Subject: Benchtop machine for gluing housings

Hello,

We assemble small electrical housings and run the glue beads by hand. We want a benchtop dispensing machine with four axes, one of which turns the nozzle. It should lay a bead along all four inner walls of a housing without anyone turning the work. We would sell it on to our suppliers too, about 300 machines a year, as a mid-priced product.

Travel is 300 x 300 mm in plan and 100 mm in height. The nozzle turns a full circle each way. We need 500 mm/s in plan, 300 mm/s up and down and 360 degrees a second at the nozzle. Work and fixture load the table with up to 110 N, and the head must carry 2 kg of extra tooling. The needle should return to a taught point within 0.05 mm. The glue must stop cleanly at the end of a bead, without a drip.

The machine should stand in a bench space 700 mm wide, 700 mm deep and 700 mm high; only the mains plug and supply hoses may stick out behind. Two people must be able to lift it, so 40 kg at most. Operators teach new paths at the bench, without a computer.

It has to fit what we have: a 230 V socket, shop air at 5 to 7 bar in 6 mm tube, a glue tank at up to 6 bar with an 8 mm hose, Luer lock needles, and fixtures with M4 screws on a 40 mm grid. The emergency stop must end motion and glue, and the head may sink 1 mm at most when it is pressed.

The builder is a small metalworking machine shop. Tooling has to pay back at this volume. Its deburring drum takes pieces up to 300 mm long, and there is little hand labour for the rest.

Regards,
Production engineering

## Design

**What the bead asks of the axes**

A needle that hangs straight down cannot face a wall, so it slants at 45 degrees and turns about an upright axis. Its tip then runs 30 mm off that axis, and X and Y must follow every turn.

The heaviest mover is the table. With its saddle and blocks it weighs about 1.5 kg, and 110 N adds 11.2 kg, so 12.7 kg in all. The head weighs about 3.5 kg, or 5.5 kg with extra tooling, which is 54 N on the Z drive. The carriage with Z unit and laden head comes to about 9.5 kg.

**Moving table, fixed bridge**

A bridge that travels over still work is the alternative. It would carry beam and head on two rails some 460 mm apart, kept square by a second drive. The moving table needs one rail and one motor, so the bridge stands still. Two 30 x 100 mm columns are bolted outside a 460 mm base, and a 98 mm high beam spans them.

Taking only the beam's top and bottom walls (I about 1.5 million mm4), 93 N at mid-span bends it 93 x 460³ / (48 x 69,000 x 1.5 million) = 0.002 mm. Twist from the overhanging head matters more. A small closed cell along the beam's lower rear edge (J about 120,000 mm4) takes its 12 N m: 12,000 x 460 / (4 x 26,000 x 120,000) = 0.0004 rad at mid-span, or about 0.1 mm at the needle. Taught points take that up.

**Belts rather than screws**

A screw of 10 mm lead would turn at 3,000 rpm for 500 mm/s, where a stepper has little torque left. A 20-tooth pulley of 3 mm pitch moves 60 mm a turn, so 500 rpm is enough. Steel-corded belts 15 mm wide serve X, Y and Z.

- **X and Y:** 0.55 N m at speed on a 9.55 mm radius gives 58 N. The laden table accelerates at 58 / 12.7 = 4.6 m/s² before friction, and reaches 500 mm/s in 27 mm.
- **Z:** 1.2 N m at 300 rpm gives 125 N against 54 N.

A full step is 0.3 mm. With 125 N of holding force, 5 N of friction leaves a lag of about 0.008 mm.

Each of these three slides has one 15 mm profile rail with two blocks. The table stands 62 mm ahead of its blocks, so that its stroke is centred under the nozzle. With 110 N at its front edge, one block carries about 320 N, which is small for a rail whose ratings are in kilonewtons.

Overtravel is 2 mm at each end, then two polyurethane buffers act. The laden table at full speed squeezes a pair by 4 mm, at 280 N/mm, so the stop takes 1.1 kN.

**Keeping the head up**

The Z motor has a power-off brake of 1.5 N m, or 157 N at the belt against 54 N. A tension spring takes 5 to 20 N of the weight, most when the head is low.

**Turning the needle, not the hose**

Turning the whole valve would wind up glue hose and air tube over two full circles. Turning the work would swing 11 kg. So the valve stands still, and a hollow stainless spindle turns below it in two 6901 bearings. A spring-loaded PTFE seal runs on the spindle's ground 6 mm nose.

The 60 mm motor drives through 20 and 40 teeth. It could give 2 N m at the spindle, but the belt's teeth limit it to 0.8 N m in steady use. That is 27 N at the needle's tip, and little but seal and bearing friction resists it.

**A clean end to the bead**

A valve that merely shuts leaves a drop hanging. Here the poppet sits below a PTFE seat and closes upwards, so its 3 mm stroke draws glue back. Glue at 6 bar pushes it open with 11.3 N, on a 7 mm rim less the 5 mm rod. Suction adds 4 N and the rod's O-ring perhaps 5 N. The closing spring gives 8 mm x 4.33 N/mm = 35 N when shut and 48 N when open. A 20 mm air cylinder gives about 130 N at 5 bar. With the air off, the valve shuts.

**Long profiles, small milled parts**

At 300 machines a year, extrusion dies are likely to pay back and moulds are not. Side rails, console, columns, beam, Y bed, Z housing and covers are sawn from 6063-T6. The three channels share one layout: a raised rail seat with a shoulder, and a floor for motor, idler and sensor. The dies leave rail seats, mating faces, holes and cut-outs to be machined.

Saddles, plates and brackets are milled from 6061-T6. Sheet parts are cut by laser and folded where needed. Wetted metal parts are turned from stainless steel 303, except the anodised aluminium valve body. Most pieces up to 300 mm go through the deburring drum; exposed holes in longer ones are chamfered on a machine. Their sawn ends and sheet edges have no chamfer in the model yet, and need a machine pass too.

**Bought parts, wires and air**

Rails, belts, motors, drivers, sensors, pneumatics and the teach pendant are bought. The pendant hangs on the left column and the air box sits on the right one. A 24 V, 350 W supply feeds four drivers through two contactors in series. The stop button opens a safety relay, which cuts brake and solenoid at once and the contactors 0.3 s later: the brake closes and the valve shuts, and the motors come to rest before they lose power. At 114 mm the safety relay is too deep to stand under the deck, so it hangs behind the front cross member.

The cables for X and for the carriage rise through the left column into the beam, and the carriage's go on through a drag chain. The head's two leads hang in a loop beside the Z housing.

**Building and servicing it**

The base frame comes first, then the Y unit, console and decks. The left column, X unit and right column follow, squared by dowels. Then come the Z unit, chain, rotary head, valve, air box and pendant.

For service, the needle comes off with one collar and the nozzle stem with one set screw. The valve leaves with two screws, while its centring shim stays under the mount. With its head, spring, cover, hood and cables off, four bolts free the Z unit for a change of the X belt.

**Check against the brief**

- **Travel 300 x 300 x 100 mm:** met at the nozzle's axis, with 2 mm spare at each end. In X it covers -124 to +176 mm from the machine's middle. The area that the tip reaches with the needle facing any way is about 240 x 240 mm. At its lowest the tip is 3 mm above the table, so thin flat work needs a raised fixture.
- **Full circle each way:** met; no hose turns with the nozzle. The needle can so face all four walls of a housing at least 30 + 7 = 37 mm wide inside, for tip and stem; we must ask the buyer for the smallest.
- **Speeds:** met on drive force in plan, upwards and at the nozzle; missed downwards, where the controller allows 100 mm/s because of the 1 mm sink at a stop. Short moves will not reach full speed.
- **110 N on the table, 2 kg on the head:** met by drives and rails. The front cross member is the softest piece under the table. With the table right forward and its load centred, it takes about 160 N and, at the 19 mm left under the bed, dips up to 160 x 450³ / (48 x 69,000 x 22,900) = 0.19 mm, so paths must be taught with the work in place.
- **0.05 mm repeatability:** to be tested. There are no encoders, so lost steps show only at the next homing.
- **No drip:** to be tested with the real glue.
- **700 mm each way:** met in plan, to be tested in height. Width is about 620 mm from pendant to air box, and depth about 630 mm with the pendant's cord. The chain's top is at 606 mm and the air tube's arc at about 620 mm; that arc rises further when the head goes up. The glue hose, which leaves the valve upwards, isn't in the model yet and must fit in too.
- **40 kg:** met by a sum of about 37.5 kg; to be weighed.
- **Teaching without a computer:** met by the pendant.
- **Air, glue, mains, needles and fixtures:** met, with push-in fittings for 6 mm air tube and 8 mm glue hose, a 230 V inlet and a Luer cone with collar. The valve's forces above suit 5 bar air and 6 bar glue. The table has 15 M4 holes on the 40 mm grid.
- **Stop ends motion and glue:** met by sum, to be tested. X and Y have no brake: the laden table at 500 mm/s holds 1.6 J, which 5 N of friction needs 320 mm to absorb, so with the drivers cut at once it could run on to its buffers. The safety relay's delayed contacts therefore keep the drivers live and enabled for 0.3 s, while the motors bring the table to rest in about 0.5 / 4.6 = 0.11 s and 27 mm. If the controller fails to brake it, the table still runs on to its buffers. This is open: a risk assessment must settle before release whether X and Y need brakes.
- **1 mm sink at a stop:** to be tested, and the weakest point. At 300 mm/s the laden head needs 0.3² / (2 x 108 / 5.5) = 2.3 mm to stop even after the brake has closed. The controller therefore holds descent to 100 mm/s, where the motor alone stops the head in 0.1² / (2 x 76 / 5.5) = 0.4 mm and the controller has 6 ms to react. A safety relay may be slower than that, so a third contact in the stop button goes straight to the controller. If the controller still fails to stop a descent, the motor's 125 N and the laden head's 49 N overcome the brake's 157 N, and the head can sink 100 x 0.3 = 30 mm before the drivers are cut. That remains unsolved: as the motor holds up to 1.9 N m when slowed, Z needs a brake of well over 1.9 + 49 x 0.00955 = 2.4 N m that closes in under 10 ms, in which the head already sinks 1 mm. From standstill, laden and high, 49 N acts on 5.5 kg, so with the drivers cut at once the brake would have to close within about 12 ms, since the head slips a little further while it stops. Its closing time is not known. With the drivers cut 0.3 s late, the Z motor holds the head for that time while the brake closes. As the limit gives up 300 mm/s downwards, we must ask the buyer before release which of the two needs comes first.
- **Mid price and tooling payback:** not costed; before release, the machine must be priced and its nine extrusion dies reckoned against 300 machines a year.

design.py (build123d, millimetres) builds the pieces and their assembly, and ends with product, the parts list, where each made piece names the folder of its shop programs. Its other words: bodies: what moves as one, the first standing still; joins: how the copies of a body hold; joints: a tree, each at 0 in the pose drawn; stops: copies that meet at the end of a range; loops: pins that close a linkage; couples: gears, screws, belts and cables; springs: their two ends; cables: drawn only; order: each copy with the way it comes from, and how far; show: about six seconds of the product at work; carries: the load of its use; yearly: how many are made in a year; spec: the ratings, loads, sizes and flows of such a product; drives: what moves each axis; tools: tool points with their payload. Part 1 of 5:

FILE: design.py
"""Four-axis benchtop glue dispenser: 300 x 300 x 100 travel, with a turning nozzle under a suck-back valve."""

import math
from collections import defaultdict, namedtuple
from functools import cache

from build123d import *


# ---------------------------------------------------------------- sizes
# Base
BASE_HALF, BASE_Z, DECK_Z = 230, 20, 138
FRAME_FRONT, FRAME_REAR = 40, 486
NOSE_Y, NOSE_TOP, NOSE_LOW, COVE_Z, SLOPE, CONSOLE_WALL = -17, 96, 77, 62, 43, 3
SLOPE_Y = NOSE_Y + (DECK_Z - NOSE_TOP) / math.tan(math.radians(SLOPE))
CONSOLE_PORTS = [(34, 131.5), (-10.5, 87), (6.5, 28)]  # solid beads for the end screws
BUTTON_X, STOP_X = (8, 58, 158), 108
ROCKER_AT, ROCKER_CUT = (165, 46), (28, 22)
SOCKET_AT, SOCKET_CUT, JACK_PITCH = (-138.5, 43), (20.5, 11.4), 25  # D-subminiature, shell E (IEC 60807-3)
SIDE_W, SIDE_WALL, SIDE_RIB, RIB_Z, RIB_H, SLOT_X = 30, 5, 10, (45, 91), 14, -17  # wall and ribs
END_PLATE_REAR = 62
SHEET, PLATE, BEND_R = 1.5, 2, 1.5
GROOVE_Z, GROOVE_TOP, DECK_X = 133.7, 136.4, (49.8, 202.7)
FLOOR_Z, FLOOR_HALF, FLOOR_FRONT = BASE_Z + PLATE, 224.5, 3.5
CROSS_Y, CROSS_W, CROSS_H, CROSS_Z = (115, 335), 40, 20, 98
FEET = [(x, y) for x in (-172, 172) for y in (32, 450)]
# Electrics in the base
SUPPLY_AT, TERMINAL_AT, CONTACTOR_X, CONTACTOR_Y = (135, 290), (-20, 230), 25, (230, 312)
RELAY_X, RELAY_EARS, RELAY_SIZE = 130, 55, (22.5, 100, 114)  # too deep to stand under the deck: it hangs behind the front cross member
FLOOR_EARTH, CONSOLE_EARTH, REAR_EARTH, DECK_EARTH = [(195, 415), (195, 90), (130, 450), (30, 440)], (195, 17), (130, 60), (70, 470)
EARTH_PAD, TOOTHED_T, LUG_T, LUG_MOUTH, MAINS_CLIP_X = 12, 0.5, 0.8, (15, 0, 1.8), 195
DRIVER_X, DRIVER_Y, DRIVER_H = (-180, -142, -104, -66), 230, 75.5
INLET_AT, INLET_CUT, INLET_PITCH, FAN_AT, PORT_AT = (170, 80), (28, 32), 40, (90, 72), (-185, 110)
VENT_X, VENT_Z, VENT = range(-190, -69, 10), 62, (50, 4)
BOARD_AT, BOARD_SIZE, BOARD_T, BOARD_Z = (-70, 95), (160, 100), 1.6, 30
BOARD_POSTS = [(x, y) for x in (-75, 0, 75) for y in (-45, 45)] + [(-75, 0), (75, 0)]
BOARD_PLUGS = {"x drive": (-61, 42), "z drive": (-46, 42), "r drive": (-31, 42), "y drive": (-16, 42),
               "brake": (12, 42), "valve": (23, 42), "relay": (34, 42), "fan": (45, 42), "power": (61, 42),
               "x home": (-72, 28), "z home": (-72, 14), "r home": (-72, -14), "y home": (-72, -28),
               "pendant": (-58, -42), "port": (-28, -42), "buttons": (26, -42), "stop": (55, -42)}
PAIR_PITCH = 5  # from one button's two ways to the next, in their common plug
# Bridge
COLUMN_W, COLUMN_D, COLUMN_R, COLUMN_Y, BRIDGE_TOP = 30, 100, 1, 438, 495
COLUMN_IN, COLUMN_OUT, COLUMN_END = 5, 4, 6  # walls
COLUMN_FRONT, COLUMN_REAR, COLUMN_TOP = COLUMN_Y - COLUMN_D / 2, COLUMN_Y + COLUMN_D / 2, BRIDGE_TOP - PLATE
COLUMN_BOLTS, LOOM_Y, LOOM_Z = [(y, z) for y in (408, 468) for z in RIB_Z], (423, 453), 68
BEAM_Z, BEAM_H, BEAM_BACK, X_COVER = 446, 98, -65, (512, 80, 3)
BEAM_SHIFT, BEAM_PORTS = 8, [(49, -14), (49, -52), (-35, -17), (-35, -52)]
COLUMN_DOWELS, BEAM_DOWELS, DOWEL_L = list(zip((457, 399), RIB_Z)), [(49, -7), (-35, -7)], 12
X_COVER_SCREWS = [(x, z) for x in (-251, 251) for z in (-15, 15)]
BEAM_BACK_SCREWS = [(math.copysign(248, x), z) for x, z in X_COVER_SCREWS]
# Linear units. u runs along the travel from its middle, v across, w up from the rail's seat
X_TRAVEL, Y_TRAVEL, Z_TRAVEL, OVERTRAVEL = 300, 300, 100, 2
X_POSE, Y_POSE, Z_POSE = -39, -32, -16
X_SEAT, Y_MID, Y_SEAT, Z_SEAT, Z_MID = 423, 267, 126, 319, 456
RAIL_V, BELT_V, SENSOR_V, SPRING_V = -15, 15, 37, -38
# Two buffers in each end of a saddle, 280 N/mm a pair: the laden table at 500 mm/s, its motor pushing, squeezes them 4 mm with 1.1 kN
BUFFER_D, BUFFER_H, BUFFER_STUD, BUFFER_W = 10, 12, 6, 5
WEB_TOP, WEB_BACK, LIP_W, WALL = -3, -9, 23, 4
RAIL_W, RAIL_H, RAIL_PITCH, RAIL_SPARE = 15, 12.5, 60, 130  # profile rail, size 15 low
BLOCK_L, BLOCK_W, BLOCK_H, BLOCK_HOLES = 57, 34, 24, 26
MOTOR_HOLES, MOTOR_PILOT, MOTOR_FLANGE, SHAFT_D, SHAFT_FLAT = 47.14, 38.1, 5, 8, 3.5  # NEMA 23
MOTOR_W, MOTOR_L, Z_MOTOR_L, BRAKE_L, MOTOR_PAST, IDLER_PAST = 56.4, 54, 76, 37, 40, 31
BELT_PITCH, PULLEY_TEETH, PULLEY_D, FLANGE_D, BELT_W, BELT_T, BELT_MID = 3, 20, 18.34, 22, 15, 1.3, 10  # HTD 3M
IDLER_H, FORK_W, FORK_H, FORK_LEG, FORK_NOSE, FORK_THROAT, FORK_PLAY, FORK_LEAD = 19, 18, 26, 3, 7, -13, 0.05, 0.6
FORK_STEP, FORK_END, FORK_SLOT_AT, FORK_SLOT, FORK_SCREW_V, ANCHOR_AT, ANCHOR_T, ANCHOR_H = -16, -27, -21.5, (5.4, 3.4), 5.5, -34, 8, 19.5
CLAMP_U, CLAMP_L, CLAMP_T, CLAMP_LOW, CLAMP_SCREW_W, CLAMP_GROOVE = 5, 32, 10, -2, (0.8, 19.2), (2, 1.2)
CLAMP_TEETH = [side * BELT_PITCH * (k + 1.5) for side in (-1, 1) for k in range(4)]
CLAMP_V = BELT_V + PULLEY_D / 2
FLAG_U, FLAG_L, FLAG_H, FLAG_FOOT, SENSOR_SHORT, SENSOR_LEAD = -26, 18, 18, 12, 16, 26
SADDLE_T, SADDLE_EAR, Y_CHEEK_END = 9, 33, -119
# Y housing and table
Y_FRONT, BED_HALF, BED_PORT, Y_COVER_HALF, Y_COVER_TOP, Y_BEAD = 44, 49, (44.75, 19), 59.5, 42, 7
Y_END_LOW, Y_END_T = 13, 3
TABLE, TABLE_GRID = (200, 130, 10), 40
TABLE_SCREWS = [(x, y) for x in (-65, 65) for y in (-25, 25)]
# Z housing, hood and head
Z_HALF, Z_BACK, Z_ENDS, Z_LIP, Z_CAP_T = 48, -64, (-124, 119), 41.5, 8
Z_COVER_W, Z_ARCH, Z_CROWN, Z_COVER_SCREW_ANGLE, Z_COVER_SCREW_IN = 76, 160, 39, 5, 5
Z_NOTCH, Z_BOLT_V, Z_DOWEL_V = 55, (-34, BELT_V), -5
Z_HEEL_U, Z_HEEL_W = -64, -15  # below the carriage the housing's back is cut away, and passes in front of the hung pendant
Z_CAP_SCREWS = [(-44.75, 19), (44.75, 19), (-28, -6), (28, -6)]
SPRING_TOP, SPRING_LOW, SPRING_W, POST_NECK = 113, -54, 10.5, 4
# Balance spring: close-wound music wire; its end coils taper to reduced hooks, whose eyes pass the posts' heads
SPRING_D, SPRING_WIRE, SPRING_COILS, SPRING_EYE, SPRING_TENSION = 10, 1, 96, 6.5, 3.5
SPRING_FREE = (SPRING_COILS + 1) * SPRING_WIRE + 2 * SPRING_EYE
HOOD_LAP, HOOD_D, HOOD_H, HOOD_SCREW_Z, HOOD_HOLE_X = 17, 97, 68, (530, 562), 3
HEAD_HALF, SLIDE_T, HEAD_T, SLIDE_ENDS, HEAD_ENDS = 52, 8, 10, (-95, 68), (-163, 30)
HEAD_SCREW_X, HEAD_ROWS = 46, [49.5 - 33 * k for k in range(5)]
# Rotary head
R_X, R_Y, R_CENTRES = -13, 205, 51.6
HOUSING_Z, HOUSING_HALF, HOUSING_FRONT, HOUSING_H, HOUSING_ARM, HOUSING_THROAT = 269, 14.5, -16, 42, 10, 33
R_MOTOR_W, R_MOTOR_L, SHELF_T = 60, 58.5, 11
R_TEETH, R_PULLEY_D, R_BELT_W, R_BELT_T, R_BELT_Z = (20, 40), (12.22, 24.96), 8, 1, 291.25  # 2GT
SPINDLE_Z, SPINDLE_D, SPINDLE_BORE, SPINDLE_NOSE, SPINDLE_SHOULDER = 257.5, 12, 3.8, 6, 16
SPINDLE_FLAT, SPANNER_FLAT = (5.5, 24.5, 32.5), (7, 65.5, 72.5)  # from the axis, start and end
SPIGOT_TIP, SPIGOT_D, SPIGOT_L, SPIGOT_PLAY, DIMPLE_Z, DIMPLE_D = 7.5, 8.5, 11, 0.03, 7.5, 2.8
SPACER_D, SPACERS, HUB_SCREW_Z, SPINDLE_NUT = 15, (1.5, 2), 5.5, (14, 4)
STEM_Z, STEM_D, NEEDLE_ROOT, NEEDLE_TILT, STEM_FACET, NEEDLE_L = 237, 14, 12, 45, 5, 37
# Valve
VALVE_Z, VALVE_W, VALVE_H, VALVE_ROUND, VALVE_NECK, VALVE_BACK = 342, 40, 105, 53, 29, 19.5
VALVE_INLET, VALVE_SCREW_Z, VALVE_SCREW_X, VALVE_STROKE = 70, 73, 13, 3
KEY_Z, KEY_OUT, KEYWAY = 67, 3, (4.05, 3.5, 16)  # the valve hangs on a dowel in a keyway: wide, deep, long
SEAT_Z, SEAT_H, PACKING_Z, ROD_D, ROD_Z, ROD_L, POPPET_Z, GLAND_Z, SEAL_Z = 18, 5, 88, 5, 13.5, 108, 9, -11, -4
POST_H, CYLINDER_W, CYLINDER_H, PISTON_OUT, STROKE_SPARE = 20, 38, 31, 10, 2  # the poppet seats before the piston is home
# Closing spring: music wire with closed ends; it holds the poppet on its seat against the glue
CLOSER_D, CLOSER_WIRE, CLOSER_COILS, CLOSER_FREE, CLOSER_Z = 9, 1.2, 10, 29, 91
LOCK_NUT_AF, LOCK_NUT_H, LOCK_SLEEVE = 10, 8, (6.2, 5)
ROD_GROOVE, ADAPTER_GROOVE, RING_GROOVE = (8.3, 2.8), (5.8, 1.5), (1.5, 0.8)  # across and deep; the O-rings are squeezed 17 to 20%
MOUNT_FOOT, MOUNT_STEP, SHIM_T = 8, -11, 0.5
# Drag chain, 15 x 30 inside
CHAIN_PITCH, CHAIN_H, CHAIN_W, CHAIN_Y, CHAIN_START, CHAIN_TURN, CHAIN_PLAY = 32, 20, 38, 456, 15, 40, 5
CHAIN_LINKS, CHAIN_LIVE, CHAIN_UPPER, CHAIN_FIRST, CHAIN_RISER = 18, 12, 4, 18, -208
# Air box and pendant
BOX_W, BOX_H, BOX_Z, BOX_TAB = 78, 204, 393, (80, 18)
REGULATOR_Z, THROTTLE_Z, GAUGE_Z = 50, 0, -50
AIR_LANE, BULKHEAD_Z = 12, (77, 23, 0)
BOX_SCREWS, SOLENOID_SCREWS, BOX_LEAD = [(-38, -88), (14, 82), (14, 32)], [(5, -92), (25, -92)], (-23, -78)
PENDANT_AT, PENDANT_TILT, PENDANT_T, HANDLE_Y, HANDLE_Z = (-225.5, 266), 9, 34, 113, (4, 11)
HOOK_Y, HOOK_T, HOOK_LIP, HOOK_SCREWS = 371, 6, 3, [(29, -8), (49, -8)]

LEFT, RIGHT, FRONT, REAR, DOWN, UP = (-1, 0, 0), (1, 0, 0), (0, -1, 0), (0, 1, 0), (0, 0, -1), (0, 0, 1)
ORIGIN, STANDING = (0, 0, 0), (Align.CENTER, Align.CENTER, Align.MIN)
COARSE = {3: 0.5, 4: 0.7, 5: 0.8, 6: 1}
CLEARANCE = {3: 3.4, 4: 4.5, 5: 5.5, 6: 6.6}
M4_HEAD = (8, 4.5)
DRILL_POINT, PIN_PRESS, PIN_SLIP = 140, 0.015, 0.02
EDGE_BREAK = 0.3  # the chamfer on cut edges that a hand meets; sheet panels and sawn ends are drawn without it

X_PLANE = Plane((0, X_SEAT, BEAM_Z - BEAM_SHIFT), x_dir=RIGHT, z_dir=FRONT)
Y_PLANE = Plane((0, Y_MID, Y_SEAT), x_dir=REAR, z_dir=UP)
Z_PLANE = Plane((X_POSE, Z_SEAT, Z_MID), x_dir=UP, z_dir=FRONT)
PANEL = Plane((0, (NOSE_Y + SLOPE_Y) / 2, (NOSE_TOP + DECK_Z) / 2)).rotated((SLOPE, 0, 0))
BED_ENDS = (Y_FRONT - Y_MID, FRAME_REAR - Y_MID)
TABLE_U = R_Y - Y_MID  # the table stands ahead of its blocks, under the nozzle at half stroke


def saddle_ends(walls, travel):
    """The buffers meet the end walls when the overtravel is used up."""
    reach = travel / 2 + OVERTRAVEL + BUFFER_H
    return walls[0] + reach, walls[1] - reach


Saddle = namedtuple("Saddle", "ends middle inner outer height buffer")
X_SADDLE = Saddle(saddle_ends((-BASE_HALF, BASE_HALF), X_TRAVEL), BEAM_SHIFT, 41, 52, 16, 23)
Y_SADDLE = Saddle(saddle_ends(BED_ENDS, Y_TRAVEL), 0, 61, 69, 22, 45)
Z_SADDLE = Saddle(saddle_ends(Z_ENDS, Z_TRAVEL), 0, 41, 52, 19, 15)
HEAD_Z = Z_MID + Z_POSE
SLIDE_Y = Z_SEAT - BLOCK_H - Z_SADDLE.height
HEAD_FACE = SLIDE_Y - SLIDE_T - HEAD_T
R_REACH, R_SHIFT, SHELF_TOP = HEAD_FACE - R_Y, R_X - X_POSE, HOUSING_Z + HOUSING_H
MOUNT_T, STEM_H = R_REACH - VALVE_BACK - SHIM_T, SPINDLE_Z + SPIGOT_L - STEM_Z
LOCK_NUT_Z = VALVE_H + POST_H - PISTON_OUT - LOCK_NUT_H
CLOSER_L = LOCK_NUT_Z + LOCK_SLEEVE[1] - CLOSER_Z
NEEDLE_WAY = Vector(DOWN).rotate(Axis.Y, NEEDLE_TILT)
FACET_AT = Vector(0, 0, NEEDLE_ROOT) + NEEDLE_WAY * STEM_FACET
SPRING_HOOK = POST_NECK / 2 + SPRING_WIRE / 4
SPRING_L = SPRING_TOP - Z_POSE - SPRING_LOW - 2 * SPRING_HOOK


def chain_headings(roll=0):
    """Each link's slope, from the carriage to the beam, when the bend has rolled on by so many degrees."""
    return [min(180, max(0, CHAIN_FIRST + CHAIN_TURN * (k - CHAIN_UPPER) + roll)) for k in range(CHAIN_LINKS)]


HOOD_Z = BRIDGE_TOP + CHAIN_PITCH * sum(math.sin(math.radians(a)) for a in chain_headings())
HOOD_Y = Z_SEAT - Z_BACK

# ---------------------------------------------------------------- features
# A row of like holes. kind: drill, tap, ream or mill; bore: a counterbore (d, depth); sink: a 90 degree mouth.
Holes = namedtuple("Holes", "kind d at along depth blind pitch bore sink", defaults=(False, None, None, 0))


def clear(size, at, along, depth, **more):
    return Holes("drill", CLEARANCE[size], at, along, depth, **more)


def tapped(size, at, along, depth, blind=False, pitch=None, **more):
    return Holes("tap", size, at, along, depth, blind, pitch or COARSE[size], **more)


def dowel_seats(d, at, along, out):
    """Blind holes for pressed dowels that stand out so far."""
    return Holes("ream", d - PIN_PRESS, at, along, DOWEL_L - out, True, sink=d + 0.8)


def dowel_holes(d, at, along, depth):
    return Holes("ream", d + PIN_SLIP, at, along, depth, sink=d + 0.8)


def core_of(row):
    """Diameter and depth that are drilled for a row."""
    if row.kind == "tap":
        return round(row.d - row.pitch, 1), row.depth + 2 * row.pitch * row.blind
    if row.kind == "ream":
        return round(row.d - 0.2, 1), row.depth + 0.5 * row.blind
    return row.d, row.depth


def square(pitch, x=0, y=0, z=0):
    return [(x + i * pitch / 2, y + j * pitch / 2, z) for i, j in ((-1, -1), (1, -1), (1, 1), (-1, 1))]


def block(x0, x1, y0, y1, z0, z1, mode=Mode.ADD):
    with Locations(((x0 + x1) / 2, (y0 + y1) / 2, (z0 + z1) / 2)):
        Box(abs(x1 - x0), abs(y1 - y0), abs(z1 - z0), mode=mode)


def rods(d, at, along, length, mode=Mode.ADD):
    with Locations(*[Plane(p, z_dir=along) for p in at]):
        Cylinder(d / 2, length, align=STANDING, mode=mode)


def disc(d, z0, z1, mode=Mode.ADD):
    rods(d, [(0, 0, z0)], UP, z1 - z0, mode)


def hexagon(flats, z0, z1, mode=Mode.ADD):
    with BuildSketch(Plane.XY.offset(z0)) as sketch:
        RegularPolygon(flats / 2, 6, major_radius=False)
    extrude(sketch.sketch, z1 - z0, mode=mode)


def outline(*corners):
    """A face through corners (x, y) or (x, y, radius)."""
    points, arcs = [Vector(c[0], c[1]) for c in corners], []
    for k, (corner, here) in enumerate(zip(corners, points)):
        back, on = (points[k - 1] - here).normalized(), (points[(k + 1) % len(points)] - here).normalized()
        if len(corner) > 2:
            half = math.radians(back.get_angle(on)) / 2
            leg, rise = corner[2] / math.tan(half), corner[2] / math.sin(half) - corner[2]
            arcs.append([here + back * leg, here + (back + on).normalized() * rise, here + on * leg])
        else:
            arcs.append([here])
    edges = []
    for arc, following in zip(arcs, arcs[1:] + arcs[:1]):
        if len(arc) > 1:
            edges.append(Edge.make_three_point_arc(*arc))
        if (arc[-1] - following[0]).length > 1e-6:
            edges.append(Edge.make_line(arc[-1], following[0]))
    face = Face(Wire(edges))
    return face if face.normal_at().Z > 0 else -face


def prism(corners, plane, start, end, mode=Mode.ADD):
    with BuildSketch(plane.offset(start)) as sketch:
        add(outline(*corners))
    extrude(sketch.sketch, end - start, dir=plane.z_dir, mode=mode)


def turned(profile, mode=Mode.ADD):
    """Revolves corners (radius, z) about Z."""
    with BuildSketch(Plane.XZ) as sketch:
        add(outline(*profile))
    revolve(sketch.sketch, Axis.Z, mode=mode)


def to_axis(profile):
    return [(0, profile[0][1]), *profile, (0, profile[-1][1])]


def ring_groove(r, z):
    """Corners of the groove for an O-ring of 1 mm cord, from z upward in a round of radius r."""
    width, depth = RING_GROOVE
    return [(r, z), (r - depth, z), (r - depth, z + width), (r, z + width)]


def both_sides(half):
    return half + [(-c[0], *c[1:]) for c in reversed(half) if c[0]]


def oblong(x0, x1, y0, y1, r):
    return [(x0, y0, r), (x1, y0, r), (x1, y1, r), (x0, y1, r)]


def flange(start, end, out, up, height):
    """Folds a flange on the sheet's edge from start to end, which lie on its outer face."""
    r, way = BEND_R, Vector(end) - Vector(start)
    with BuildSketch(Plane(start, x_dir=out, z_dir=Vector(out).cross(Vector(up)))) as sketch:
        add(outline((0, 0), (r + SHEET, 0, r + SHEET), (r + SHEET, height), (r, height), (r, SHEET, r), (0, SHEET)))
    extrude(sketch.sketch, way.length, dir=way.normalized())


def cut_holes(table):
    for row in table.values():
        rods(row.d, row.at, row.along, row.depth, Mode.SUBTRACT)
        if row.blind:
            d, depth = core_of(row)
            if depth > row.depth:
                rods(d, row.at, row.along, depth, Mode.SUBTRACT)
            with Locations(*[Plane(p, z_dir=row.along).offset(depth) for p in row.at]):
                Cone(d / 2, 0, d / 2 / math.tan(math.radians(DRILL_POINT / 2)), align=STANDING, mode=Mode.SUBTRACT)
        if row.bore:
            rods(row.bore[0], row.at, row.along, row.bore[1], Mode.SUBTRACT)
        if row.sink:
            with Locations(*[Plane(p, z_dir=row.along) for p in row.at]):
                Cone(row.sink / 2, row.d / 2 - 0.1, (row.sink - row.d) / 2 + 0.1, align=STANDING, mode=Mode.SUBTRACT)


# ---------------------------------------------------------------- base
FLOOR_SCREW_X, FLOOR_SCREW_Y, LIP_SCREWS = 212, (70, 263, 456), [(-80, 18), (80, 18)]
END_PLATE_SCREWS = [(52, z) for z in RIB_Z]
CROSS_SCREWS = [(y, CROSS_H / 2) for y in (-10, 10)]
BED_SCREW_V, BED_DOWEL_U = 35.5, 12


def side_rail_section():
    """Wall with two tapping ribs, a T-slot for M6 nuts on top, the deck's groove and the floor's flange."""
    slot = [(SLOT_X + x, DECK_Z - z) for x, z in both_sides([(4, 0), (4, 3), (6.5, 3), (6.5, 9)])]
    groove = [(-SIDE_W, DECK_Z, 0.5), (-SIDE_W, GROOVE_TOP), (-26.5, GROOVE_TOP), (-26.5, GROOVE_Z), (-34, GROOVE_Z, 0.5),
              (-34, GROOVE_Z - 3, 0.5), (-26.5, GROOVE_Z - 3, 1), (-26.5, DECK_Z - 12, 1), (-SIDE_WALL, DECK_Z - 12, 2)]
    ribs = [corner for z in reversed(RIB_Z) for corner in (
        (-SIDE_WALL, z + RIB_H / 2), (-SIDE_RIB, z + RIB_H / 2, 1), (-SIDE_RIB, z - RIB_H / 2, 1), (-SIDE_WALL, z - RIB_H / 2, 1))]
    foot = [(-SIDE_WALL, FLOOR_Z + 6, 2), (-27, FLOOR_Z + 6, 1), (-27, FLOOR_Z, 1), (-SIDE_WALL, FLOOR_Z), (-SIDE_WALL, BASE_Z)]
    return outline((0, BASE_Z, 0.5), (0, DECK_Z, 0.5), *slot, *groove, *ribs, *foot)


def side_rail_holes(side):
    inward = (-side, 0, 0)
    return {"column": tapped(6, [(0, y, z) for y, z in COLUMN_BOLTS], inward, SIDE_RIB),
            "dowel": dowel_seats(6, [(0, y, z) for y, z in COLUMN_DOWELS], inward, COLUMN_IN),
            "end plate": tapped(4, [(-side * SHEET, y, z) for y, z in END_PLATE_SCREWS], inward, SIDE_RIB - SHEET),
            "cross member": clear(5, [(0, at + y, CROSS_Z + z) for at in CROSS_Y for y, z in CROSS_SCREWS], inward, SIDE_WALL, sink=11.2),
            "cable": Holes("mill", 22, [(0, y, LOOM_Z) for y in LOOM_Y], inward, SIDE_WALL),
            "floor": tapped(4, [(side * (FLOOR_SCREW_X - BASE_HALF), y, FLOOR_Z) for y in FLOOR_SCREW_Y], UP, 6),
            "rear panel": tapped(4, [(-side * SIDE_RIB / 2, FRAME_REAR, z) for z in RIB_Z], FRONT, 10, True)}


@cache
def make_side_rail(side):
    with BuildPart() as rail:
        with BuildSketch(Plane.XZ.offset(-FRAME_REAR)):
            add(side_rail_section())
        extrude(amount=FRAME_REAR - FRAME_FRONT)
        block(-SHEET, 0, FRAME_FRONT, END_PLATE_REAR + 0.5, BASE_Z, DECK_Z, Mode.SUBTRACT)
        if side < 0:
            mirror(about=Plane.YZ, mode=Mode.REPLACE)
        cut_holes(side_rail_holes(side))
    return rail.part


CONSOLE_HALF = BASE_HALF - SHEET
CONSOLE_FACE = [(SLOPE_Y, DECK_Z, 6), (NOSE_Y, NOSE_TOP, 6), (NOSE_Y, NOSE_LOW, 8), (0, COVE_Z, 6)]
CONSOLE_HOLES = {
    "button": Holes("mill", 19.2, [PANEL.from_local_coords((x, 0, 0)) for x in BUTTON_X], -PANEL.z_dir, CONSOLE_WALL),
    "stop": Holes("mill", 16.2, [PANEL.from_local_coords((STOP_X, 0, 0))], -PANEL.z_dir, CONSOLE_WALL),
    "jack post": tapped(3, [(SOCKET_AT[0] + s * JACK_PITCH / 2, 0, SOCKET_AT[1]) for s in (-1, 1)], REAR, CONSOLE_WALL),
    "floor": tapped(4, [(x, y, FLOOR_Z) for x, y in LIP_SCREWS], UP, 5),
    "earth": Holes("drill", 4, [(*CONSOLE_EARTH, FLOOR_Z)], UP, 5),
    "left end": tapped(4, [(-CONSOLE_HALF, y, z) for y, z in CONSOLE_PORTS], RIGHT, 10, True),
    "right end": tapped(4, [(CONSOLE_HALF, y, z) for y, z in CONSOLE_PORTS], LEFT, 10, True)}


def console_section():
    with BuildSketch() as room:
        add(outline((80, DECK_Z), *CONSOLE_FACE, (0, 0), (80, 0)))
        offset(amount=-CONSOLE_WALL)
    with BuildSketch() as section:
        add(outline((FRAME_FRONT, DECK_Z), *CONSOLE_FACE, (0, BASE_Z, 0.5), (FRAME_FRONT, BASE_Z)))
        add(room.sketch, mode=Mode.SUBTRACT)
        add(outline((1, FLOOR_Z), (24, FLOOR_Z, 1), (24, FLOOR_Z + 5, 1), (1, FLOOR_Z + 5)))
        with Locations(*CONSOLE_PORTS):
            Circle(4.5)
    return section.sketch.face()


@cache
def make_console():
    with BuildPart() as console:
        with BuildSketch(Plane.YZ):
            add(console_section())
        extrude(amount=CONSOLE_HALF, both=True)
        with BuildSketch(Plane.XZ):
            for at, size in ((ROCKER_AT, ROCKER_CUT), (SOCKET_AT, SOCKET_CUT)):
                with Locations(at):
                    RectangleRounded(*size, 2)
        extrude(amount=-CONSOLE_WALL, mode=Mode.SUBTRACT)
        cut_holes(CONSOLE_HOLES)
    return console.part


END_PLATE_HOLES = {"screw": clear(4, [(y, z, SHEET) for y, z in CONSOLE_PORTS + END_PLATE_SCREWS], DOWN, SHEET)}


@cache
def make_console_end():
    with BuildPart() as plate:
        prism([(END_PLATE_REAR, DECK_Z, 1), *CONSOLE_FACE, (0, BASE_Z, 1), (END_PLATE_REAR, BASE_Z, 1)], Plane.XY, 0, SHEET)
        cut_holes(END_PLATE_HOLES)
    return plate.part


CROSS_HALF = BASE_HALF - SIDE_WALL
CROSS_HOLES = {"bed": tapped(5, [(s * BED_SCREW_V, 0, CROSS_H - 1) for s in (-1, 1)], DOWN, 12, True),
               "dowel": dowel_seats(4, [(BED_SCREW_V, BED_DOWEL_U, CROSS_H - 1)], DOWN, WEB_TOP - WEB_BACK),
               "mains clip": tapped(3, [(MAINS_CLIP_X, 0, 0)], UP, 6, True),
               "safety relay": tapped(4, [(RELAY_X + s * RELAY_EARS, CROSS_W / 2, CROSS_H / 2) for s in (-1, 1)], FRONT, 8, True),
               "left end": tapped(5, [(-CROSS_HALF, y, z) for y, z in CROSS_SCREWS], RIGHT, 13, True),
               "right end": tapped(5, [(CROSS_HALF, y, z) for y, z in CROSS_SCREWS], LEFT, 13, True)}


@cache
def make_cross_member():
    with BuildPart() as bar:
        Box(2 * CROSS_HALF, CROSS_W, CROSS_H, align=STANDING)
        block(-BED_HALF - 0.3, BED_HALF + 0.3, -CROSS_W, CROSS_W, CROSS_H - 1, CROSS_H, Mode.SUBTRACT)  # the Y bed's seat
        cut_holes(CROSS_HOLES)
    return bar.part


SUPPLY_SCREWS, DRIVER_EARS, CONTACTOR_EARS, TERMINAL_EARS = [(x, y) for x in (-25, 25) for y in (-75, 75)], 56, 34, 40
FLOOR_HOLES = {
    "frame": clear(4, [(s * FLOOR_SCREW_X, y, 0) for s in (-1, 1) for y in FLOOR_SCREW_Y] + [(x, y, 0) for x, y in LIP_SCREWS], UP, PLATE),
    "foot": Holes("drill", 6.4, [(x, y, PLATE) for x, y in FEET], DOWN, PLATE),
    "standoff": Holes("drill", 4.2, [(BOARD_AT[0] + x, BOARD_AT[1] + y, PLATE) for x, y in BOARD_POSTS], DOWN, PLATE),
    "earth": Holes("drill", 4, [(x, y, 0) for x, y in FLOOR_EARTH], UP, PLATE),
    "supply": clear(4, [(SUPPLY_AT[0] + x, SUPPLY_AT[1] + y, 0) for x, y in SUPPLY_SCREWS], UP, PLATE),
    "unit": Holes("drill", 5.4, [(x, y + s * ears, PLATE) for x, y, ears in (
        *[(x, DRIVER_Y, DRIVER_EARS) for x in DRIVER_X], (*TERMINAL_AT, TERMINAL_EARS),
        *[(CONTACTOR_X, y, CONTACTOR_EARS) for y in CONTACTOR_Y]) for s in (-1, 1)], DOWN, PLATE)}


@cache
def make_floor():
    with BuildPart() as floor:
        prism(oblong(-FLOOR_HALF, FLOOR_HALF, FLOOR_FRONT, FRAME_REAR - 0.5, 2), Plane.XY, 0, PLATE)
        cut_holes(FLOOR_HOLES)
    return floor.part


DECK_AT = (sum(DECK_X) / 2, (FRAME_FRONT + FRAME_REAR) / 2)
DECK_HOLES = {"earth": Holes("drill", 4, [(DECK_EARTH[0] - DECK_AT[0], DECK_EARTH[1] - DECK_AT[1], PLATE)], DOWN, PLATE)}


@cache
def make_deck_plate():
    with BuildPart() as deck:
        with BuildSketch():
            RectangleRounded(DECK_X[1] - DECK_X[0], FRAME_REAR - FRAME_FRONT - 1, 1)
        extrude(amount=PLATE)
        cut_holes(DECK_HOLES)
    return deck.part


REAR_HOLES = {"frame": clear(4, [(s * (BASE_HALF - SIDE_RIB / 2), z, 0) for s in (-1, 1) for z in RIB_Z], UP, SHEET),
              "fan": clear(4, square(50, *FAN_AT), UP, SHEET),
              "inlet": Holes("drill", 4.2, [(INLET_AT[0] + s * INLET_PITCH / 2, INLET_AT[1], 0) for s in (-1, 1)], UP, SHEET),
              "earth": Holes("drill", 4, [(*REAR_EARTH, 0)], UP, SHEET),
              "jack post": Holes("drill", 3.2, [(PORT_AT[0] + s * JACK_PITCH / 2, PORT_AT[1], 0) for s in (-1, 1)], UP, SHEET)}


@cache
def make_rear_panel():
    with BuildPart() as panel:
        with BuildSketch():
            add(outline(*oblong(0.3 - BASE_HALF, BASE_HALF - 0.3, BASE_Z, DECK_Z, 2)))
            for at, size in ((INLET_AT, INLET_CUT), (PORT_AT, SOCKET_CUT)):
                with Locations(at):
                    RectangleRounded(*size, 2, mode=Mode.SUBTRACT)
            with Locations(*[(x, VENT_Z) for x in VENT_X]):
                SlotOverall(*VENT, rotation=90, mode=Mode.SUBTRACT)
            for x in range(-21, 22, 7):
                with Locations((FAN_AT[0] + x, FAN_AT[1])):
                    SlotOverall(round(2 * math.sqrt(27 ** 2 - x ** 2)), VENT[1], rotation=90, mode=Mode.SUBTRACT)
        extrude(amount=SHEET)
        cut_holes(REAR_HOLES)
    return panel.part


BOARD_HOLES = {"screw": Holes("drill", 3.2, [(x, y, BOARD_T) for x, y in BOARD_POSTS], DOWN, BOARD_T)}


@cache
def make_controller_board():
    with BuildPart() as board:
        Box(*BOARD_SIZE, BOARD_T, align=STANDING)
        cut_holes(BOARD_HOLES)
    return board.part


# ---------------------------------------------------------------- bridge
COLUMN_CAP_HOLES = {"screw": clear(3, [(0, s * (COLUMN_D - COLUMN_END) / 2, PLATE) for s in (-1, 1)], DOWN, PLATE)}


def column_section():
    with BuildSketch() as section:
        add(outline(*oblong(0, COLUMN_W, -COLUMN_D / 2, COLUMN_D / 2, COLUMN_R)))
        add(outline(*oblong(COLUMN_IN, COLUMN_W - COLUMN_OUT, COLUMN_END - COLUMN_D / 2, COLUMN_D / 2 - COLUMN_END, 2)), mode=Mode.SUBTRACT)
        with Locations(*[(x, y) for x in (0, COLUMN_W) for y in (-43.5, 43.5)]):
            Circle(0.8, mode=Mode.SUBTRACT)
    return section.sketch.face()


def column_holes(side):
    inward, outer = (-side, 0, 0), side * COLUMN_W
    base = [(y - COLUMN_Y, z) for y, z in COLUMN_BOLTS]
    beam, pins = ([(X_SEAT - w - COLUMN_Y, BEAM_Z - BEAM_SHIFT + v) for v, w in row] for row in (BEAM_PORTS, BEAM_DOWELS))
    cover, back = ([(x - side * BASE_HALF, BEAM_Z + z) for x, z in row if x * side > 0] for row in (X_COVER_SCREWS, BEAM_BACK_SCREWS))
    table = {"base bolt": clear(6, [(0, y, z) for y, z in base], (side, 0, 0), COLUMN_IN),
             "beam bolt": clear(5, [(0, y, z) for y, z in beam], (side, 0, 0), COLUMN_IN),
             "base dowel": dowel_holes(6, [(0, y - COLUMN_Y, z) for y, z in COLUMN_DOWELS], (side, 0, 0), COLUMN_IN),
             "beam dowel": dowel_holes(4, [(0, y, z) for y, z in pins], (side, 0, 0), COLUMN_IN),
             "lower cable": Holes("mill", 25, [(0, y - COLUMN_Y, LOOM_Z) for y in LOOM_Y], (side, 0, 0), COLUMN_IN, sink=26),
             "base key": Holes("drill", 11, [(outer, y, z) for y, z in base], inward, COLUMN_OUT, sink=11 + 2 * EDGE_BREAK),
             "beam key": Holes("drill", 9.5, [(outer, y, z) for y, z in beam], inward, COLUMN_OUT, sink=9.5 + 2 * EDGE_BREAK),
             "front cover": tapped(4, [(x, -COLUMN_D / 2, z) for x, z in cover], REAR, COLUMN_END),
             "rear cover": tapped(4, [(x, COLUMN_D / 2, z) for x, z in back], FRONT, COLUMN_END),
             "cap": tapped(3, [(outer / 2, y, COLUMN_TOP) for _, y, _ in COLUMN_CAP_HOLES["screw"].at], DOWN, 7, True)}
    if side < 0:
        table["upper cable"] = Holes("mill", 34, [(0, CHAIN_Y - COLUMN_Y, BEAM_Z + 9)], LEFT, COLUMN_IN, sink=35)
        table["hook"] = tapped(4, [(0, HOOK_Y + y - COLUMN_Y, HOOK_Z + z) for y, z in HOOK_SCREWS], LEFT, COLUMN_IN)
    else:
        table["air box"] = tapped(4, [(outer, y, BOX_Z + z) for y, z in BOX_SCREWS + SOLENOID_SCREWS], LEFT, COLUMN_OUT)
        table["solenoid lead"] = Holes("drill", 16, [(outer, BOX_LEAD[0], BOX_Z + BOX_LEAD[1])], LEFT, COLUMN_OUT)
    return table


@cache
def make_column(side):
    with BuildPart() as column:
        with BuildSketch(Plane.XY.offset(BASE_Z)):
            add(column_section())
        extrude(amount=COLUMN_TOP - BASE_Z)
        if side < 0:
            mirror(about=Plane.YZ, mode=Mode.REPLACE)
        cut_holes(column_holes(side))
    return column.part


@cache
def make_column_cap():
    with BuildPart() as cap:
        with BuildSketch():
            RectangleRounded(COLUMN_W, COLUMN_D, 1)
        extrude(amount=PLATE)
        cut_holes(COLUMN_CAP_HOLES)
    return cap.part


# The hook's top edge carries the pendant's slanting handle, which is lifted over an upright lip.
HOOK_Z = PENDANT_AT[1] + HANDLE_Y / math.cos(math.radians(PENDANT_TILT)) + (PENDANT_AT[0] + BASE_HALF - HOOK_T) * math.tan(math.radians(PENDANT_TILT))
HOOK_HOLES = {"screw": clear(4, [(y, z, HOOK_T) for y, z in HOOK_SCREWS], DOWN, HOOK_T)}


@cache
def make_pendant_hook():
    with BuildPart() as hook:
        lip = [(0, 0, 0.5), (0, HOOK_LIP, 1), (-HOOK_LIP, HOOK_LIP, 1), (-HOOK_LIP, -HOOK_LIP, 2)]
        prism([(57, 0, 2), *lip, (19, -6, 3), (19, -16, 2), (57, -16, 2)], Plane.XY, 0, HOOK_T)
        cut_holes(HOOK_HOLES)
    return hook.part


# ---------------------------------------------------------------- linear units
def rail_holes(travel):
    count = round((travel + RAIL_SPARE) / RAIL_PITCH)
    return [RAIL_PITCH * (k - (count - 1) / 2) for k in range(count)]


def rail_seat(stock):
    """The raised seat on a channel's floor, from +v to -v, with the shoulder that the rail is pressed to."""
    edge = RAIL_V - RAIL_W / 2
    return [(RAIL_V + 10, WEB_TOP), (RAIL_V + 10, stock), (edge + stock, stock), (edge + stock, 2.5), (RAIL_V - 10, 2.5), (RAIL_V - 10, WEB_TOP)]


def channel_holes(travel):
    """What the three channels have in common."""
    web, motor, idler, sensor = WEB_TOP - WEB_BACK, travel / 2 + MOTOR_PAST, -travel / 2 - IDLER_PAST, travel / 2 - SENSOR_SHORT
    bolts = square(MOTOR_HOLES, motor, BELT_V, WEB_TOP)
    return {"rail": tapped(4, [(u, RAIL_V, 0) for u in rail_holes(travel)], DOWN, -WEB_BACK),
            "inner motor": tapped(4, [(u, v, 0) for u, v, _ in bolts[:2]], DOWN, -WEB_BACK),
            "outer motor": tapped(4, bolts[2:], DOWN, web),
            "tensioner": tapped(3, [(idler + u, BELT_V + s * FORK_SCREW_V, WEB_TOP) for u in (FORK_SLOT_AT, ANCHOR_AT) for s in (-1, 1)], DOWN, web),
            "sensor": tapped(3, [(sensor + s * 8.5, SENSOR_V, WEB_TOP) for s in (-1, 1)], DOWN, web),
            "sensor lead": Holes("drill", 12, [(sensor - SENSOR_LEAD, SENSOR_V - 3, WEB_TOP)], DOWN, web),
            "motor pilot": Holes("mill", MOTOR_PILOT + 0.1, [(motor, BELT_V, WEB_TOP)], DOWN, web)}


BED_HOLES = channel_holes(Y_TRAVEL) | {
    "cross member": clear(5, [(y - Y_MID, s * BED_SCREW_V, WEB_TOP) for y in CROSS_Y for s in (-1, 1)], DOWN, WEB_TOP - WEB_BACK),
    "dowel": dowel_holes(4, [(y + BED_DOWEL_U - Y_MID, -BED_SCREW_V, WEB_BACK) for y in CROSS_Y], UP, WEB_TOP - WEB_BACK),
    "front end": tapped(4, [(BED_ENDS[0], s * BED_PORT[0], BED_PORT[1]) for s in (-1, 1)], RIGHT, 10, True),
    "rear end": tapped(4, [(BED_ENDS[1], s * BED_PORT[0], BED_PORT[1]) for s in (-1, 1)], LEFT, 10, True)}


def y_bed_section(stock=0):
    out, inside, low, top = BED_HALF, BED_HALF - WALL, GROOVE_Z - Y_SEAT, GROOVE_TOP - Y_SEAT
    half = [(inside, WEB_TOP, 1), (inside, 13, 1), (40.5, 15, 1), (40.5, LIP_W, 1), (out, LIP_W, 1),
            (out, top + 2), (out + 4, top + 2, 0.5), (out + 4, top), (out, top), (out, low), (out + 6, low, 0.5), (out + 6, low - 3, 0.5), (out, low - 3),
            (out, WEB_BACK, 0.5)]
    return outline(*both_sides(half), *reversed(rail_seat(stock)))


@cache
def make_y_bed():
    with BuildPart() as bed:
        with BuildSketch(Plane.YZ.offset(BED_ENDS[0])):
            add(y_bed_section())
        extrude(amount=BED_ENDS[1] - BED_ENDS[0])
        cut_holes(BED_HOLES)
    return bed.part


Y_COVER_PORTS = [(s * (Y_COVER_HALF - Y_BEAD / 2), Y_COVER_TOP - Y_BEAD / 2) for s in (-1, 1)]
Y_COVER_HOLES = {"front end": tapped(3, [(BED_ENDS[0], v, w) for v, w in Y_COVER_PORTS], RIGHT, 8, True),
                 "rear end": tapped(3, [(BED_ENDS[1], v, w) for v, w in Y_COVER_PORTS], LEFT, 8, True)}


def y_cover_section():
    v, w = Y_COVER_HALF, Y_COVER_TOP
    return outline(*both_sides([(v, w, 1), (v, w - Y_BEAD, 1), (v - Y_BEAD, w - Y_BEAD, 1), (v - Y_BEAD, w - 3.5, 2)]))


@cache
def make_y_cover():
    with BuildPart() as cover:
        with BuildSketch(Plane.YZ.offset(BED_ENDS[0])):
            add(y_cover_section())
        extrude(amount=BED_ENDS[1] - BED_ENDS[0])
        cut_holes(Y_COVER_HOLES)
    return cover.part


Y_END_HOLES = {"bed": clear(4, [(s * BED_PORT[0], BED_PORT[1], Y_END_T) for s in (-1, 1)], DOWN, Y_END_T),
               "cover": clear(3, [(v, w, Y_END_T) for v, w in Y_COVER_PORTS], DOWN, Y_END_T)}


@cache
def make_y_end_plate():
    with BuildPart() as plate:
        prism(oblong(-Y_COVER_HALF, Y_COVER_HALF, Y_END_LOW, Y_COVER_TOP, 1), Plane.XY, 0, Y_END_T)
        cut_holes(Y_END_HOLES)
    return plate.part


TABLE_PLAN = oblong(-TABLE[0] / 2, TABLE[0] / 2, -TABLE[1] / 2, TABLE[1] / 2, 2)
TABLE_HOLES = {
    "saddle": clear(4, [(x, y, TABLE[2]) for x, y in TABLE_SCREWS], DOWN, TABLE[2], bore=M4_HEAD, sink=M4_HEAD[0] + 2 * EDGE_BREAK),
    "fixture": tapped(4, [(i * TABLE_GRID, j * TABLE_GRID, TABLE[2]) for j in (-1, 0, 1) for i in range(-2, 3)], DOWN, TABLE[2], sink=4 + 2 * EDGE_BREAK),
    "fixture dowel": Holes("ream", 6, [(x, y, TABLE[2]) for x in (-30, 30) for y in (-55, 55)], DOWN, TABLE[2], sink=7)}


@cache
def make_table():
    with BuildPart() as table:
        prism(TABLE_PLAN, Plane.XY, 0, TABLE[2])
        chamfer(table.edges().filter_by(Plane.XY), EDGE_BREAK)
        cut_holes(TABLE_HOLES)
    return table.part


CHAIN_END = CHAIN_START + CHAIN_PITCH * sum(math.cos(math.radians(a)) for a in chain_headings())
CHAIN_SCREWS = [(20, -9), (20, 9)]  # from the end pin
BEAM_TOP, BEAM_LOW = BEAM_SHIFT + BEAM_H / 2, BEAM_SHIFT - BEAM_H / 2
BEAM_HOLES = channel_holes(X_TRAVEL) | {
    "riser": Holes("mill", 26, [(CHAIN_RISER, BEAM_TOP, X_SEAT - CHAIN_Y)], FRONT, WALL),
    "chain": tapped(3, [(CHAIN_END - x, BEAM_TOP, X_SEAT - CHAIN_Y + y) for x, y in CHAIN_SCREWS], FRONT, WALL),
    "left end": tapped(5, [(-BASE_HALF, v, w) for v, w in BEAM_PORTS], RIGHT, 13, True),
    "right end": tapped(5, [(BASE_HALF, v, w) for v, w in BEAM_PORTS], LEFT, 13, True),
    "left dowel": dowel_seats(4, [(-BASE_HALF, v, w) for v, w in BEAM_DOWELS], RIGHT, COLUMN_IN),
    "right dowel": dowel_seats(4, [(BASE_HALF, v, w) for v, w in BEAM_DOWELS], LEFT, COLUMN_IN)}


def x_beam_section(stock=0):
    """The channel in front; behind it a closed cell, and the open bay for motor and cables."""
    top, low, boss = BEAM_TOP - WALL, BEAM_LOW + WALL, 44.5
    with BuildSketch() as section:
        add(outline((BEAM_TOP, BEAM_BACK, 1), (BEAM_TOP, LIP_W, 1), (top, LIP_W, 1), (top, WEB_TOP, 1), *rail_seat(stock), (low, WEB_TOP, 1),
                    (low, LIP_W, 1), (BEAM_LOW, LIP_W, 1), (BEAM_LOW, BEAM_BACK, 1), (-18.5, BEAM_BACK, 1), (-18.5, WEB_BACK, 1), (boss, WEB_BACK, 1),
                    (boss, -19, 2), (top, -19, 0.5), (top, -47, 0.5), (boss, -47, 2), (boss, -57, 2), (top, -57, 1), (top, BEAM_BACK, 1)))
        add(outline((-22, WEB_BACK, 1), (-26, WEB_BACK, 1), (-26, -22, 2), (low, -22, 1), (low, -47, 1), (-30, -47, 2),
                    (-30, BEAM_BACK + WALL, 1), (-22, BEAM_BACK + WALL, 1)), mode=Mode.SUBTRACT)
    return section.sketch.face()


@cache
def make_x_beam():
    with BuildPart() as beam:
        with BuildSketch(Plane.YZ):
            add(x_beam_section())
        extrude(amount=BASE_HALF, both=True)
        cut_holes(BEAM_HOLES)
    return beam.part


X_COVER_HOLES = {"screw": clear(4, [(x, z, X_COVER[2]) for x, z in X_COVER_SCREWS], DOWN, X_COVER[2])}
BEAM_BACK_HOLES = {"screw": clear(4, [(x, z, SHEET) for x, z in BEAM_BACK_SCREWS], DOWN, SHEET)}


def x_cover_section():
    return outline(*both_sides([(X_COVER[1] / 2, 0), (X_COVER[1] / 2, X_COVER[2], 1.5)]))


@cache
def make_x_cover():
    with BuildPart() as cover:
        with BuildSketch(Plane.YZ):
            add(x_cover_section())
        extrude(amount=X_COVER[0] / 2, both=True)
        cut_holes(X_COVER_HOLES)
    return cover.part


@cache
def make_beam_back():
    with BuildPart() as cover:
        with BuildSketch():
            RectangleRounded(X_COVER[0], BEAM_H - 2, 2)
            with Locations((-X_TRAVEL / 2 - MOTOR_PAST, BELT_V - BEAM_SHIFT)), GridLocations(10, 0, 6, 1):
                SlotOverall(*VENT, rotation=90, mode=Mode.SUBTRACT)
        extrude(amount=SHEET)
        cut_holes(BEAM_BACK_HOLES)
    return cover.part


X_CHEEKS = [s * (X_SADDLE.inner + X_SADDLE.outer) / 2 for s in (-1, 1)]

Z_BOLTS = [(BEAM_Z + z - Z_MID, v) for z in X_CHEEKS for v in Z_BOLT_V]
Z_HOLES = channel_holes(Z_TRAVEL) | {
    "spring post": tapped(4, [(SPRING_TOP, SPRING_V, WEB_TOP)], DOWN, WEB_TOP - WEB_BACK),
    "carriage key": Holes("drill", 9.5, [(u, v, WEB_TOP) for u, v in Z_BOLTS], DOWN, WEB_TOP - WEB_BACK),
    "carriage": clear(5, [(u, v, Z_BACK) for u, v in Z_BOLTS], UP, WALL),
    "dowel": dowel_holes(4, [(BEAM_Z + z - Z_MID, Z_DOWEL_V, Z_BACK) for z in X_CHEEKS], UP, WALL),
    "head cable": Holes("drill", 16, [(15, Z_HALF, -22)], FRONT, WALL),
    "left hood": tapped(3, [(z - Z_MID, Z_HALF, Z_BACK + 9) for z in HOOD_SCREW_Z], FRONT, WALL),
    "right hood": tapped(3, [(z - Z_MID, -Z_HALF, Z_BACK + 9) for z in HOOD_SCREW_Z], REAR, WALL),
    "lower cap": tapped(3, [(Z_ENDS[0], v, w) for v, w in Z_CAP_SCREWS], RIGHT, 9, True),
    "upper cap": tapped(3, [(Z_ENDS[1], v, w) for v, w in Z_CAP_SCREWS], LEFT, 9, True)}


def z_housing_section(stock=0):
    inside = Z_HALF - WALL
    half = [(inside, WEB_TOP, 0.5), (inside, 15.5), (Z_LIP, 16, 0.5), (Z_LIP, LIP_W, 0.5), (Z_HALF, LIP_W, 1), (Z_HALF, Z_BACK, 1)]
    with BuildSketch() as section:
        add(outline(*both_sides(half), *reversed(rail_seat(stock))))
        add(outline(*oblong(-inside, inside, Z_BACK + WALL, WEB_BACK, 0.5)), mode=Mode.SUBTRACT)
    return section.sketch.face()


Z_WINDOW = oblong(Z_NOTCH, Z_ENDS[1] + 20, 0.5 + WALL - Z_HALF, Z_HALF - WALL - 0.5, 6)


@cache
def make_z_housing():
    with BuildPart() as housing:
        with BuildSketch(Plane.YZ.offset(Z_ENDS[0])):
            add(z_housing_section())
        extrude(amount=Z_ENDS[1] - Z_ENDS[0])
        prism(Z_WINDOW, Plane.XY, Z_BACK, Z_BACK + WALL + 1, Mode.SUBTRACT)  # the motor's way in
        block(Z_ENDS[0], Z_HEEL_U, -Z_HALF, Z_HALF, Z_BACK, Z_HEEL_W, Mode.SUBTRACT)
        cut_holes(Z_HOLES)
    return housing.part


Z_ARCH_W = Z_CROWN - Z_ARCH
Z_COVER_RAYS = {name: Vector(REAR).rotate(Axis.Z, s * Z_COVER_SCREW_ANGLE) for name, s in (("first cover", -1), ("second cover", 1))}
Z_CAP_HOLES = {"housing": clear(3, [(v, w, Z_CAP_T) for v, w in Z_CAP_SCREWS], DOWN, Z_CAP_T),
               **{name: tapped(3, [ray * Z_ARCH + (0, Z_ARCH_W, Z_COVER_SCREW_IN)], -ray, 7, True) for name, ray in Z_COVER_RAYS.items()}}


@cache
def make_z_cap(back):
    with BuildPart() as cap:
        with BuildSketch() as plan:
            add(outline(*both_sides([(Z_HALF, back, 1), (Z_HALF, Z_CROWN + PLATE)])))
            with Locations((0, Z_ARCH_W)):
                Circle(Z_ARCH, mode=Mode.INTERSECT)
            fillet(plan.vertices().group_by(Axis.Y)[-1], 4)
        extrude(amount=Z_CAP_T)
        cut_holes(Z_CAP_HOLES)
    return cap.part


Z_COVER_ENDS = (Z_ENDS[0] - Z_CAP_T - 1, Z_ENDS[1] + Z_CAP_T + 1)
Z_COVER_SCREW_U = (Z_ENDS[0] - Z_COVER_SCREW_IN, Z_ENDS[1] + Z_COVER_SCREW_IN)
Z_COVER_HOLES = {name: clear(3, [Vector(0, v, w) * (Z_ARCH + PLATE) + (u, 0, Z_ARCH_W) for u in Z_COVER_SCREW_U], (0, -v, -w), PLATE + 0.1)
                 for name, (v, w, _) in Z_COVER_RAYS.items()}


def z_cover_section():
    with BuildSketch() as section:
        with Locations((0, Z_ARCH_W)):
            Circle(Z_ARCH + PLATE)
            Circle(Z_ARCH, mode=Mode.SUBTRACT)
        with Locations((0, Z_CROWN)):
            Rectangle(Z_COVER_W, Z_COVER_W, mode=Mode.INTERSECT)
        fillet(section.vertices(), 0.5)
    return section.sketch.face()


@cache
def make_z_cover():
    with BuildPart() as cover:
        with BuildSketch(Plane.YZ.offset(Z_COVER_ENDS[0])):
            add(z_cover_section())
        extrude(amount=Z_COVER_ENDS[1] - Z_COVER_ENDS[0])
        cut_holes(Z_COVER_HOLES)
    return cover.part


HOOD_HALF, FOLD = Z_HALF + SHEET, BEND_R + SHEET
HOOD_HOLES = {"chain": Holes("drill", 4.2, [(CHAIN_START - X_POSE - x, CHAIN_Y - HOOD_Y + y, 0) for x, y in CHAIN_SCREWS], DOWN, SHEET),
              "cable": Holes("mill", 30, [(HOOD_HOLE_X, CHAIN_Y - HOOD_Y, 0)], DOWN, SHEET),
              "left": clear(3, [(-HOOD_HALF, -9, z - HOOD_Z) for z in HOOD_SCREW_Z], RIGHT, SHEET),
              "right": clear(3, [(HOOD_HALF, -9, z - HOOD_Z) for z in HOOD_SCREW_Z], LEFT, SHEET)}


@cache
def make_hood():  # covers the brake and carries the chain's moving end
    x, y = HOOD_HALF - FOLD, HOOD_D - FOLD
    with BuildPart() as hood:
        prism(both_sides([(x, -HOOD_LAP), (x, y - SHEET), (x - SHEET, y - SHEET), (x - SHEET, y)]), Plane.XY, -SHEET, 0)
        for s in (-1, 1):
            flange((s * x, -HOOD_LAP, 0), (s * x, y - SHEET, 0), (s, 0, 0), DOWN, HOOD_H)
        flange((SHEET - x, y, 0), (x - SHEET, y, 0), REAR, DOWN, HOOD_H)
        cut_holes(HOOD_HOLES)
    return hood.part


CLAMP_TOP_SCREWS, FLAG_SCREWS = [(-9, -5.5), (9, -5.5)], [(-4.5, -8), (4.5, -8)]
SADDLE_HOLES = {
    "block": clear(4, [p for s in (-1, 1) for p in square(BLOCK_HOLES, s * BLOCK_L / 2, RAIL_V, SADDLE_T)], DOWN, SADDLE_T, bore=M4_HEAD),
    "clamp": clear(4, [(CLAMP_U + u, CLAMP_V + v, SADDLE_T) for u, v in CLAMP_TOP_SCREWS], DOWN, SADDLE_T, bore=M4_HEAD),
    "flag": tapped(3, [(FLAG_U + u, SENSOR_V + v, SADDLE_T) for u, v in FLAG_SCREWS], DOWN, SADDLE_T)}
CHEEK_HOLES = {
    X_SADDLE: {"housing": tapped(5, [(-v, BEAM_SHIFT + z, X_SADDLE.height) for z in X_CHEEKS for v in Z_BOLT_V], DOWN, X_SADDLE.height),
               "dowel": Holes("ream", 4 - PIN_PRESS, [(-Z_DOWEL_V, BEAM_SHIFT + z, X_SADDLE.height) for z in X_CHEEKS], DOWN, X_SADDLE.height, sink=4.8)},
    Y_SADDLE: {"table": tapped(4, [(TABLE_U + y, x, Y_SADDLE.height) for x, y in TABLE_SCREWS], DOWN, 12, True)},
    Z_SADDLE: {"slide plate": tapped(4, [(u, s * HEAD_SCREW_X, Z_SADDLE.height) for s in (-1, 1) for u in HEAD_ROWS[:4]], DOWN, 10, True),
               "spring post": tapped(4, [(SPRING_LOW, SPRING_V, SADDLE_T)], DOWN, SADDLE_T)}}


def saddle_holes(size):
    return SADDLE_HOLES | CHEEK_HOLES[size] | {
        name: tapped(4, [(u, size.middle + s * size.buffer, BUFFER_W) for s in (-1, 1)], inward, BUFFER_STUD + 1.5, True)
        for name, u, inward in zip(("near buffer", "far buffer"), size.ends, (RIGHT, LEFT))}


def saddle_outline(size):
    """X has an ear behind the cover at each end; the cheeks of Y reach forward under the table."""
    (near, far), inner, outer = size.ends, size.inner, size.outer
    half = {X_SADDLE: [(SADDLE_EAR, far, 3), (SADDLE_EAR, Z_HALF, 11), (outer, Z_HALF, 1), (outer, -Z_HALF, 1), (SADDLE_EAR, -Z_HALF, 11), (SADDLE_EAR, near, 3)],
            Y_SADDLE: [(outer, far, 1), (outer, Y_CHEEK_END, 1), (inner, Y_CHEEK_END, 1), (inner, near, 11)],
            Z_SADDLE: [(outer, far, 1), (outer, near, 1)]}[size]
    return [(u, size.middle + v, r) for v, u, r in both_sides(half)]


@cache
def make_saddle(size):
    with BuildPart() as saddle:
        prism(saddle_outline(size), Plane.XY, 0, size.height)
        block(Y_CHEEK_END, size.ends[1], size.middle - size.inner, size.middle + size.inner, SADDLE_T, size.height, Mode.SUBTRACT)
        cut_holes(saddle_holes(size))
    return saddle.part


# The axle slips through the upper leg and the idler's sleeve, and is pressed into the lower leg, flush with its underside.
FORK_JAWS = (FORK_LEG - FORK_PLAY, FORK_H - FORK_LEG + FORK_PLAY)
FORK_HOLES = {"axle": Holes("ream", 5 - PIN_PRESS, [(0, 0, FORK_H)], DOWN, FORK_H),
              "axle entry": dowel_holes(5, [(0, 0, FORK_H)], DOWN, FORK_LEG),
              "tension": tapped(4, [(FORK_END, 0, FORK_H / 2)], RIGHT, FORK_THROAT - FORK_END)}


@cache
def make_idler_fork():
    with BuildPart() as fork:
        prism([(FORK_END, -FORK_W / 2, 1), (FORK_NOSE, -FORK_W / 2, 6), (FORK_NOSE, FORK_W / 2, 6), (FORK_END, FORK_W / 2, 1)], Plane.XY, 0, FORK_H)
        jaw = [(FORK_THROAT, FORK_JAWS[0]), (FORK_NOSE - FORK_LEAD, FORK_JAWS[0]), (FORK_NOSE, FORK_JAWS[0] - FORK_LEAD)]
        prism(jaw + [(u, FORK_H - w) for u, w in reversed(jaw)], Plane.XZ, -FORK_W, FORK_W, Mode.SUBTRACT)
        block(FORK_END, FORK_STEP, -FORK_W, FORK_W, ANCHOR_H, FORK_H, Mode.SUBTRACT)
        with BuildSketch(), Locations(*[(FORK_SLOT_AT, s * FORK_SCREW_V) for s in (-1, 1)]):
            SlotOverall(*FORK_SLOT)
        extrude(amount=FORK_H, mode=Mode.SUBTRACT)
        cut_holes(FORK_HOLES)
    return fork.part
